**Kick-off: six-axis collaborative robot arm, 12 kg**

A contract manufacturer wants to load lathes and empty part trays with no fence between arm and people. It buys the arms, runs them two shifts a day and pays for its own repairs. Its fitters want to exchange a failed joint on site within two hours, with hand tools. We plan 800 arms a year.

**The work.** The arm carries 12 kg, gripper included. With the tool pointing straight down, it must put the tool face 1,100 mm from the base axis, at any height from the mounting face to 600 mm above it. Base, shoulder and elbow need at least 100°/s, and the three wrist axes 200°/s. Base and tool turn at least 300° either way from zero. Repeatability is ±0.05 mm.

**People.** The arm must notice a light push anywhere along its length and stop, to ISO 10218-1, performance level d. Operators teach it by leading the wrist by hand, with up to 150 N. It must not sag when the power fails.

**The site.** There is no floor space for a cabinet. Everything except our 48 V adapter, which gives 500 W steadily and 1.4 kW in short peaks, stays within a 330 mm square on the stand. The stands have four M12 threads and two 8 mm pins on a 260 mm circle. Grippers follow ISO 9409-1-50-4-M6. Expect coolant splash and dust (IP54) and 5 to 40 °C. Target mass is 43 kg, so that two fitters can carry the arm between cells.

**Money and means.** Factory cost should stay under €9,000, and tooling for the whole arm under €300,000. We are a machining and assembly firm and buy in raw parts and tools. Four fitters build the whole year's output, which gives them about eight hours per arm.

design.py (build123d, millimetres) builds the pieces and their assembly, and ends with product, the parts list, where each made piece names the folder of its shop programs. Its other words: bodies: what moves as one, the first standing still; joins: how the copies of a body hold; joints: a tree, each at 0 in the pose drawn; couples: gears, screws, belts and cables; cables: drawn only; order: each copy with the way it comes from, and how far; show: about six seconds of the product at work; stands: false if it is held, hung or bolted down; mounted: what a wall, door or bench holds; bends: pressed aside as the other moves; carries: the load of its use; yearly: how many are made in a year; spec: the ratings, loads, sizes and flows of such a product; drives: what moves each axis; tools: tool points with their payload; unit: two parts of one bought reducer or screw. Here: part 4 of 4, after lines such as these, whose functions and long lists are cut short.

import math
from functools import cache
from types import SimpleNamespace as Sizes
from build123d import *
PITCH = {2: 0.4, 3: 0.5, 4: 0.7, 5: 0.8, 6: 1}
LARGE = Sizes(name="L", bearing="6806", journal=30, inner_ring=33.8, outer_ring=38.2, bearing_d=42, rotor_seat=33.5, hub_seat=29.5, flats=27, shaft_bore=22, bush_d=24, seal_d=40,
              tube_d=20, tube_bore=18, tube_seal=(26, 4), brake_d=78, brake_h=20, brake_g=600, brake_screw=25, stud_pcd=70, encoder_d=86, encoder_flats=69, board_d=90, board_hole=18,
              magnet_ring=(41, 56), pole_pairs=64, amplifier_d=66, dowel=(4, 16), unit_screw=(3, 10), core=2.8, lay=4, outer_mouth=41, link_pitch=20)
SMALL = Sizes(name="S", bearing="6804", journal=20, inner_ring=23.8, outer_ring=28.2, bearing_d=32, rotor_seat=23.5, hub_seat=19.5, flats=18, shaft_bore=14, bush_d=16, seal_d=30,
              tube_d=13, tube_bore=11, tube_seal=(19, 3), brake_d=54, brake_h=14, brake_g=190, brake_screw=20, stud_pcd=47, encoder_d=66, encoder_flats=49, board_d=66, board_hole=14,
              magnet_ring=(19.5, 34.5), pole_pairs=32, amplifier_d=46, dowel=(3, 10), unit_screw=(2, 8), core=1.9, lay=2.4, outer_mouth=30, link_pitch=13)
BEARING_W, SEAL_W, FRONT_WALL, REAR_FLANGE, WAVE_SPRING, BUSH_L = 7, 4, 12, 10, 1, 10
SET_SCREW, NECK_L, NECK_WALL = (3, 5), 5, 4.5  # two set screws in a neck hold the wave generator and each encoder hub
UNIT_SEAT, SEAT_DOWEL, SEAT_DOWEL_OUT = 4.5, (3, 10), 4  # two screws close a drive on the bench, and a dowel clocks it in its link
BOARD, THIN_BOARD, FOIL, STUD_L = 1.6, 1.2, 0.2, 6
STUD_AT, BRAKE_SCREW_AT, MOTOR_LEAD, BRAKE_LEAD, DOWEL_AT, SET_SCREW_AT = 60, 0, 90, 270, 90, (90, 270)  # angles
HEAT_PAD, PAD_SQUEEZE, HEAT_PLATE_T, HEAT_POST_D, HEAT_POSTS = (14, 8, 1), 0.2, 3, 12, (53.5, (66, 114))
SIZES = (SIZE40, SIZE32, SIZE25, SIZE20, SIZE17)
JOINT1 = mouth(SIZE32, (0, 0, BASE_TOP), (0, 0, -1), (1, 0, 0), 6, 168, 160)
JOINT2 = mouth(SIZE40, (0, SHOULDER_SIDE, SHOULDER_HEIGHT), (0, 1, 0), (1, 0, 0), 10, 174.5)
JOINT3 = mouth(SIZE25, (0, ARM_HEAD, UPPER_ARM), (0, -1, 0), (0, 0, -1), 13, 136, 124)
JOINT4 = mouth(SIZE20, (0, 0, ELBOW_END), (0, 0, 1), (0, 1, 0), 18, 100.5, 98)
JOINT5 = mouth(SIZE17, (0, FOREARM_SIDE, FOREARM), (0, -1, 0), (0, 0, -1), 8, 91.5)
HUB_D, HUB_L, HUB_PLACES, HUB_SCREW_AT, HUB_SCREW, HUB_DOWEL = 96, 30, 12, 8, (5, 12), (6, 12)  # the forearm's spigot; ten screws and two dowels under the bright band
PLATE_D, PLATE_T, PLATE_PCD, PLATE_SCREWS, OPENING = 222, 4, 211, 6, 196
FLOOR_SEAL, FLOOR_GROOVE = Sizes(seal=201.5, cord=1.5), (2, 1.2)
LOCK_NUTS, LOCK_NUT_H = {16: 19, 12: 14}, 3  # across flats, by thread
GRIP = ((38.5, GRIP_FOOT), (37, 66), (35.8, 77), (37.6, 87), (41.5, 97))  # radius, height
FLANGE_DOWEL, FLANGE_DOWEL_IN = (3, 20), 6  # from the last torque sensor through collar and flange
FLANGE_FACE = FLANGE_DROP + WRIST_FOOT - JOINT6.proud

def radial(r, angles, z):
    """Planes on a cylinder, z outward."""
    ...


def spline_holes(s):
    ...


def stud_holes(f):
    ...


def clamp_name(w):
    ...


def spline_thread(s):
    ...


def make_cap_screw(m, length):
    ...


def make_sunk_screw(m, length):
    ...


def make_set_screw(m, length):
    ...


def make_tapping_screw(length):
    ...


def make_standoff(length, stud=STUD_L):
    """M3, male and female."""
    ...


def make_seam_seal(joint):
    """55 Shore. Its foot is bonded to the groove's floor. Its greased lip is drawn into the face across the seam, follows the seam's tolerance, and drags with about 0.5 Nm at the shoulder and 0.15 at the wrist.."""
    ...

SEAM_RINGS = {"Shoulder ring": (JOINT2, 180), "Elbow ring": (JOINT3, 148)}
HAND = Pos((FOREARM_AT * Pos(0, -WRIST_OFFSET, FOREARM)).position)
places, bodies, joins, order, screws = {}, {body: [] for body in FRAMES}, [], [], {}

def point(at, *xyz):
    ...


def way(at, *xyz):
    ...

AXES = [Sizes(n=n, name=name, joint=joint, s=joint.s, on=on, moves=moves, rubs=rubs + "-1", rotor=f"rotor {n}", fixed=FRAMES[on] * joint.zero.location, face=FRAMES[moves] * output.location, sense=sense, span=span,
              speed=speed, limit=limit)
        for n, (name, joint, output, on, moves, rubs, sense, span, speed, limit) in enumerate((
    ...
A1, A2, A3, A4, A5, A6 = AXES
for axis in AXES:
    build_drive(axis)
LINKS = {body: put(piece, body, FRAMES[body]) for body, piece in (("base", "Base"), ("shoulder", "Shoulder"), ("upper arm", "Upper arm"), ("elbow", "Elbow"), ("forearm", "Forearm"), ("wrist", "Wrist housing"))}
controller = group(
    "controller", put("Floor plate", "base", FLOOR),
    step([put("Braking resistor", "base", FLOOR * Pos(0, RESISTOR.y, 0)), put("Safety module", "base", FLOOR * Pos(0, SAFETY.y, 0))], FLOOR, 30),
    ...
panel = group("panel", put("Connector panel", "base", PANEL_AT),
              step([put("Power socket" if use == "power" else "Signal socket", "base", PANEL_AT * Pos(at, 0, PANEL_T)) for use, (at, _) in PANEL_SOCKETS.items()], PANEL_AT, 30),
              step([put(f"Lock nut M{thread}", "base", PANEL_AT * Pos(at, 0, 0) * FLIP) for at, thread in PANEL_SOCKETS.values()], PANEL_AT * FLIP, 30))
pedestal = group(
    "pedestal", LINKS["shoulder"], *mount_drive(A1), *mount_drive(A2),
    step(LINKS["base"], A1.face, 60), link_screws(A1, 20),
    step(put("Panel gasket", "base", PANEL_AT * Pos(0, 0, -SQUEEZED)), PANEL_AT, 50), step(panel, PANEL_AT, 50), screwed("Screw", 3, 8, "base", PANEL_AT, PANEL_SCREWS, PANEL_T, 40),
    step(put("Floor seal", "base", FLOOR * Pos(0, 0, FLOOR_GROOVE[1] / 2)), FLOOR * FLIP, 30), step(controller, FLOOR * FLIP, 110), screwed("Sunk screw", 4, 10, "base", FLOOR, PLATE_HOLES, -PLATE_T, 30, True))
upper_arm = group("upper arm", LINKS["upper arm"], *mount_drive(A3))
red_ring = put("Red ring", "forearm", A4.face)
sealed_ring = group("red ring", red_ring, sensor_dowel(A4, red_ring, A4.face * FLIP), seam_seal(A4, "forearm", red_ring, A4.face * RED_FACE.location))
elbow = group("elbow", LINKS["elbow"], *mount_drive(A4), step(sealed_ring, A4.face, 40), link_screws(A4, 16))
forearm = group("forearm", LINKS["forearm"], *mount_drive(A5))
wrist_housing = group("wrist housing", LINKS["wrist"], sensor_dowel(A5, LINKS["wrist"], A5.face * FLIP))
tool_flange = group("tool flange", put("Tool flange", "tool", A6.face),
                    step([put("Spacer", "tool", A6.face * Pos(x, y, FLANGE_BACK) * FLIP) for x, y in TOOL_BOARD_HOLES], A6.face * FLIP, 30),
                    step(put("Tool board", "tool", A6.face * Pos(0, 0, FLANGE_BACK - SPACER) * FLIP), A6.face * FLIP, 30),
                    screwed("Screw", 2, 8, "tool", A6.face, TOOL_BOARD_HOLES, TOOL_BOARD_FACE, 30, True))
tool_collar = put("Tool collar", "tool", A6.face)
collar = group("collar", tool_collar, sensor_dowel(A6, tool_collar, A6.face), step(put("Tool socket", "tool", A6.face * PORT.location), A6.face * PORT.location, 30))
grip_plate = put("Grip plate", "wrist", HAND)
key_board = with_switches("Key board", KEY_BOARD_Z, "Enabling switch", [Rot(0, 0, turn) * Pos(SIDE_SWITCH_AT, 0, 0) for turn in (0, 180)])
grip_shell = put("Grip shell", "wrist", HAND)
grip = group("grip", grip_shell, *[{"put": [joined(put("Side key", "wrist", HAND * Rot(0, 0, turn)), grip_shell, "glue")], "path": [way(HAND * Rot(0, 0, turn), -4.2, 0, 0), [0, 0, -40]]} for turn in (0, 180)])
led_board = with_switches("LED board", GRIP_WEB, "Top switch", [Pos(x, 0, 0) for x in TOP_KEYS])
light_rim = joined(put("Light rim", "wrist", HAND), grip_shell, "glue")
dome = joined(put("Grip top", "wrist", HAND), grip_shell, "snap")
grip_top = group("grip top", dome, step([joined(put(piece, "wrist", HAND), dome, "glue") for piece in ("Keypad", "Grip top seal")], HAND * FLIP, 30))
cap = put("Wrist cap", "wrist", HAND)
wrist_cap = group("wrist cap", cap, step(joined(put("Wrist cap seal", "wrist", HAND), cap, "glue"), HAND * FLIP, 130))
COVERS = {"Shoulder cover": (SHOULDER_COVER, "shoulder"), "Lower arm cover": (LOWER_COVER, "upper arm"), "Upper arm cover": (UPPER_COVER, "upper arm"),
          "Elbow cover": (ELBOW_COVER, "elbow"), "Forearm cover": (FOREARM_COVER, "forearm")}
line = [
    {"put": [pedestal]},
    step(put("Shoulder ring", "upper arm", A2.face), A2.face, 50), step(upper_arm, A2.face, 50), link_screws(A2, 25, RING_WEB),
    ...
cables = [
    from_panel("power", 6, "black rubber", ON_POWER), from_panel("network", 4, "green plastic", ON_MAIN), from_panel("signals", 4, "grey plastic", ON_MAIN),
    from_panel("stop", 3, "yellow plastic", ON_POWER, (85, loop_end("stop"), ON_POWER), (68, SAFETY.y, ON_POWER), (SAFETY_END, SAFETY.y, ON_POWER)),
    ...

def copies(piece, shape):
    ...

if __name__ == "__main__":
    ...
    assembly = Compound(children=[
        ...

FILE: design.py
        *copies("Seam seal 168", make_seam_seal(JOINT1)),  # Seam seal 168
        *copies("Seam seal 174.5", make_seam_seal(JOINT2)),  # Seam seal 174.5
        *copies("Seam seal 136", make_seam_seal(JOINT3)),  # Seam seal 136
        *copies("Seam seal 100.5", make_seam_seal(JOINT4)),  # Seam seal 100.5
        *copies("Seam seal 91.5", make_seam_seal(JOINT5)),  # Seam seal 91.5
        *copies("Screw M2x5", make_cap_screw(2, 5)),  # Screw M2x5
        *copies("Screw M2x8", make_cap_screw(2, 8)),  # Screw M2x8
        *copies("Screw M3x10", make_cap_screw(3, 10)),  # Screw M3x10
        *copies("Screw M3x12", make_cap_screw(3, 12)),  # Screw M3x12
        *copies("Screw M3x16", make_cap_screw(3, 16)),  # Screw M3x16
        *copies("Screw M3x20", make_cap_screw(3, 20)),  # Screw M3x20
        *copies("Screw M3x25", make_cap_screw(3, 25)),  # Screw M3x25
        *copies("Screw M3x28", make_cap_screw(3, 28)),  # Screw M3x28
        *copies("Screw M3x30", make_cap_screw(3, 30)),  # Screw M3x30
        *copies("Screw M3x6", make_cap_screw(3, 6)),  # Screw M3x6
        *copies("Screw M3x8", make_cap_screw(3, 8)),  # Screw M3x8
        *copies("Screw M4x12", make_cap_screw(4, 12)),  # Screw M4x12
        *copies("Screw M4x35", make_cap_screw(4, 35)),  # Screw M4x35
        *copies("Screw M4x50", make_cap_screw(4, 50)),  # Screw M4x50
        *copies("Screw M5x16", make_cap_screw(5, 16)),  # Screw M5x16
        *copies("Screw M5x20", make_cap_screw(5, 20)),  # Screw M5x20
        *copies("Screw M5x25", make_cap_screw(5, 25)),  # Screw M5x25
        *copies("Screw M5x45", make_cap_screw(5, 45)),  # Screw M5x45
        *copies("Screw M6x16", make_cap_screw(6, 16)),  # Screw M6x16
        *copies("Screw M6x20", make_cap_screw(6, 20)),  # Screw M6x20
        *copies("Screw M6x50", make_cap_screw(6, 50)),  # Screw M6x50
        *copies("Short standoff M3x10", make_standoff(10, PLATE_T)),  # Short standoff M3x10
        *copies("Standoff M3x10", make_standoff(10)),  # Standoff M3x10
        *copies("Standoff M3x12", make_standoff(12)),  # Standoff M3x12
        *copies("Standoff M3x20", make_standoff(20)),  # Standoff M3x20
        *copies("Standoff M3x25", make_standoff(25)),  # Standoff M3x25
        *copies("Set screw M3x5", make_set_screw(*SET_SCREW)),  # Set screw M3x5
        *copies("Sunk screw M3x20", make_sunk_screw(3, 20)),  # Sunk screw M3x20
        *copies("Sunk screw M4x10", make_sunk_screw(4, 10)),  # Sunk screw M4x10
        *copies("Sunk screw M5x12", make_sunk_screw(5, 12)),  # Sunk screw M5x12
        *copies("Tapping screw M2x9.5", make_tapping_screw(9.5)),  # Tapping screw M2x9.5
    ])


# ================================================================ The product
def made(material, finish, **more):
    return {"material": material, "finish": finish, **more}


def bought(name, material, finish, grams, **more):
    return {"bought": name, "material": material, "finish": finish, "grams": grams, **more}


def threads(points, d, z0, z1, male=False, pitch=None, on=Plane.XY):
    return [{"male": male, "d": d, "pitch": pitch or PITCH[d], "from": point(on.location, x, y, z0), "to": point(on.location, x, y, z1)} for x, y in points]


SILVER, GREY, DARK, ALLOY, STEEL = "#cbccd0 paint", "#b7b8bd plastic", "#4a4b4f plastic", "aluminium 6061-T6", "alloy steel 42CrMo4"
BOARD_MADE = made("FR4", "green")
pieces = {
    **{name: made("aluminium A356", SILVER) for name in ("Base", "Shoulder", "Upper arm", "Elbow", "Forearm", "Wrist housing")},  # aged to T6 before they are machined
    **{name: made("PC-ABS", GREY) for name in COVERS},
    **{name + " seal": bought("self-adhesive EPDM sponge strip 2 x 1.8", "foam", "dark grey foam", 0.3) for name in (*COVERS, "Wrist cap", "Grip top")},
    **{name: made(ALLOY, SILVER) for name in SEAM_RINGS},
    "Wrist cap": made("PC-ABS", SILVER),
    "Red ring": made(ALLOY, "#b01c26 anodised aluminium"),
    "Bright band": made("stainless spring steel 301", "polished stainless steel", flexible=True),
    **{name: made(ALLOY, "aluminium") for name in ("Tool collar", "Grip carrier", "Heat post")},
    "Tool flange": made("aluminium 7075-T6", "#2c2c2e anodised aluminium"),
    **{name: made("PC-ABS", DARK) for name in ("Grip plate", "Grip shell", "Grip top")},
    "Light rim": made("PC", "#58cdf5 plastic"),
    **{name: made("rubber NBR", "black rubber") for name in ("Side key", "Keypad", "Grommet L", "Grommet S", *(f"Seam seal {a.joint.seal:g}" for a in AXES))},
    **{name + " gasket": made("foam", "dark grey foam") for name in ("Panel", "Grip")},
    "Top switch": bought("tactile switch 6 x 6 x 4.3, 12 V 50 mA", "PA6", "black plastic", 0.2),
    "Enabling switch": bought("right-angle tactile switch Alps SKRTLBE010, 12 V 50 mA", "PA6", "black plastic", 0.1),
    **{name: made("aluminium 5052-H32", "aluminium") for name in ("Floor plate", "Connector panel", "Heat plate")},
    **{name + " board": BOARD_MADE for name in ("Key", "LED", "Tool", "Power", "Main", "Regeneration")},
    **{f"Drive board {s.board.name}": BOARD_MADE for s in SIZES},
    **{clamp_name(w): bought(f"solder-on cable clamp for {len(w.sides)} x {w.d:g} mm", "PA6", "white plastic", 0.1) for s in SIZES for w in s.board.ways.values()},
    **{name + " dowel": {"bought": "ISO2338 {}x{}".format(*size)} for name, size in (("Seat", SEAT_DOWEL), ("Hub", HUB_DOWEL), ("Flange", FLANGE_DOWEL))},
    "Heat pad": bought("silicone gap pad {} x {} x {}, 3 W/mK".format(*HEAT_PAD), "silicone", "grey rubber", 0.3),
    "Spacer": bought("round spacer 2.2 x 4 x 2.5", "brass", "brass", 0.2),
    "Braking resistor": bought("aluminium-housed braking resistor 4.7 ohm 100 W, with a 120 C thermostat", "aluminium", "aluminium", 100),
    "Safety module": bought("two-channel safety controller module 24 V with CAN, PL d", "PC", "yellow plastic", 80),
    "Power socket": bought("L-coded power panel socket, M16 thread, 63 V, 4 x 16 A", "brass", "nickel", 28, threads=threads([(0, 0)], 16, 0, -14, True, 1)),
    "Signal socket": bought("M12 panel socket, keyed", "brass", "nickel", 16, threads=threads([(0, 0)], 12, 0, -14, True, 1)),  # 4 poles for the network, 12 for the signals, 8 for the stop
    **{f"Lock nut M{d}": bought(f"thin lock nut M{d} x 1", "brass", "nickel", round(d * d / 100, 1), threads=threads([(0, 0)], d, 0, LOCK_NUT_H, pitch=1)) for d in LOCK_NUTS},
    "Tool socket": bought("M8 panel socket, 8 poles, 24 V 1.5 A, keyed", "brass", "nickel", 4, threads=threads([(0, 0)], 8, 0, -5.5, True, 1)),
    "Floor seal": {"bought": f"ORING {FLOOR_SEAL.seal - FLOOR_SEAL.cord:g}x{FLOOR_SEAL.cord:g}", "material": "rubber NBR"},
}
for s in SIZES:
    reducer, motor = f"strain wave reducer size {s.size}, {s.ratio}:1, hollow, with crossed roller bearing", f"frameless motor {s.stator_d} x {s.stack}, 48 V, {s.kt} Nm/A, {s.motor_nm[0]} Nm, {s.motor_nm[1]} Nm peak"
    brake = f"spring-applied holding brake 48 V, {s.brake_nm} Nm"
    neck_threads = [thread for plane in radial(s.frame.flats / 2, SET_SCREW_AT, s.generator_rear + NECK_L / 2) for thread in threads([(0, 0)], SET_SCREW[0], SET_SCREW[1], 0, on=plane)]
    pieces |= {f"{name} {s.size}": what for name, what in {
        "Stator carrier": made(ALLOY, "aluminium"), "Rear flange": made(ALLOY, "aluminium"), "Motor shaft": made(STEEL, "steel"), "Output tube": made("stainless steel 420", "stainless steel"),
        "Cable sleeve": made("PTFE", "white plastic"), "Torque sensor": made("aluminium 7075-T6", "aluminium"),
        "Stator": bought(motor, "steel", "copper", s.motor_g[0]), "Rotor": bought(motor, "steel", "blackened steel", s.motor_g[1]),
        "Flexspline": bought(reducer, "steel", "steel", round(0.47 * s.gear_g)), "Wave generator": bought(reducer, "steel", "steel", round(0.13 * s.gear_g), threads=neck_threads),
        "Circular spline": bought(reducer, "steel", "blackened steel", round(0.4 * s.gear_g), threads=threads(spline_holes(s), s.screw, s.length, s.length - spline_thread(s))),
        "Brake": bought(brake, "steel", "zinc steel", round(0.9 * s.frame.brake_g), threads=threads(stud_holes(s.frame), 3, 0, 7)),
        "Brake disc": bought(brake, "steel", "#6b5a45 paint", round(0.1 * s.frame.brake_g)),
        "Gauge foil": bought("two strain gauge full bridges, 1 kohm each, on one polyimide foil", "polyimide", "#c9822b plastic", 1)}.items()}
for f in (LARGE, SMALL):
    bearing = {"bought": "BEARING 6804"} if f is SMALL else bought("ball bearing 6806, 30 x 42 x 7", "steel", "steel", 13)
    pieces |= {f"{name} {f.name}": what for name, what in {
        "Encoder board": BOARD_MADE, "Amplifier board": BOARD_MADE, "Motor encoder hub": made(ALLOY, "aluminium"), "Output encoder hub": made(ALLOY, "aluminium"),
        "Bearing inner ring": bearing, "Bearing outer ring": bearing, "Dowel": {"bought": "ISO2338 {}x{}".format(*f.dowel)},
        "Shaft seal": bought(f"radial shaft seal {f.journal} x {f.seal_d} x {SEAL_W}", "rubber FKM", "brown rubber", 4),
        "Tube seal": bought("radial shaft seal {} x {} x {}".format(f.tube_d, *f.tube_seal), "rubber FKM", "brown rubber", 1),
        "Wave spring": bought(f"wave spring washer for a {f.bearing_d} mm bearing", "spring steel", "blackened steel", 0.4, flexible=True),
        "Tube bush": bought(f"oil-filled sintered bronze bush {f.tube_d} x {f.bush_d} x {BUSH_L}, to 6 m/s", "bronze", "bronze", 9 if f is LARGE else 5),
        **{name + " encoder ring": bought("two-track nonius magnet ring {} x {}, {} pole pairs".format(*f.magnet_ring, f.pole_pairs), "ferrite", "black plastic", 8 if f is LARGE else 4) for name in ("Motor", "Output")}}.items()}
for name, (kind, m, length) in screws.items():
    stud = PLATE_T if kind == "Short standoff" else STUD_L
    pieces[name] = ({"bought": {"Screw": f"ISO4762 M{m}x{length}", "Sunk screw": f"ISO10642 M{m}x{length}", "Set screw": f"ISO4026 M{m}x{length}", "Tapping screw": f"TAPPING 2.2x{length}"}[kind]} if "crew" in kind else
                    bought(f"hexagon standoff M3 x {length}, male and female", "steel", "zinc steel", round(0.2 * length, 1), threads=threads([(0, 0)], 3, 0, -stud, True) + threads([(0, 0)], 3, length, length - STUD_L - 0.5)))
pieces = {name: what if "bought" in what else {"folder": name.lower().replace(" ", "_").replace(".", "_"), **what} for name, what in pieces.items()}

product = {
    "name": "Six-axis collaborative robot arm, 12 kg",
    "yearly": 800,
    "pieces": pieces,
    "bodies": bodies,
    "joins": joins,
    "joints": [{"name": a.name, "type": "hinge", "on": "base" if a is A1 else a.on, "moves": "shoulder" if a is A1 else a.moves, "at": point(a.fixed, 0, 0, a.s.race_h / 2), "axis": way(a.fixed, 0, 0, a.sense),
                "range": [round(v, 1) for v in a.span]} for a in AXES]
              + [{"name": a.rotor, "type": "hinge", "on": a.on, "moves": a.rotor, "at": point(a.fixed, 0, 0, a.s.stator_front), "axis": way(a.fixed, 0, 0, a.sense)} for a in AXES],
    # With the flexspline fixed and the circular spline as output, the rotor makes one turn more than the reducer's ratio.
    "couples": [{"follows": a.rotor, "drive": a.name, "ratio": (a.s.ratio + 1) * (-1 if a is A1 else 1), "between": [a.generator, a.turned], "unit": True} for a in AXES],
    # Rated: the least of what gear, motor and drive board bear without a pause. Peak: the controller's limit, which all three bear.
    "drives": [{"joint": a.name, "by": [a.stator, a.magnets], "rated": a.s.rated, "peak": min(a.s.peak, a.limit), "speed": a.speed, "brake": True} for a in AXES],
    "tools": [{"on": "Tool flange-1", "at": point(A6.face, 0, 0, FLANGE_FACE), "payload_kg": 12}],
    "carries": [{"on": ["Tool flange-1"], "newtons": 118}],
    "bends": [[a.seal, a.rubs] for a in AXES],
    "cables": cables,
    "order": order + line,
    "show": [{"move": {"base": 35, "shoulder": 12, "elbow": -8, "wrist pitch": 20, "tool roll": -60}, "seconds": 1.3},
             {"move": {"tool roll": 310}, "seconds": 1.6},
             {"move": {"base": -50, "shoulder": -22, "elbow": 15, "forearm roll": 60, "wrist pitch": 30, "tool roll": 180}, "seconds": 1.6},
             {"light": True, "seconds": 0.3},
             {"move": {"base": 0, "shoulder": 0, "elbow": 0, "forearm roll": 0, "wrist pitch": 0, "tool roll": 0}, "seconds": 1.4}],
    "stands": False,
    "mounted": ["Base-1"],
    "spec": {"grams": 43000, "volts": 48, "watts": 500, "ip": 54, "mates": [["Tool flange-1", "PCD 50"], ["Base-1", "PCD 260"]],
             "loads": [{"on": "Grip shell-1", "newtons": 150, "way": [0, 1, 0], "at": point(HAND, 0, -GRIP[2][0], GRIP[2][1])}]},
}
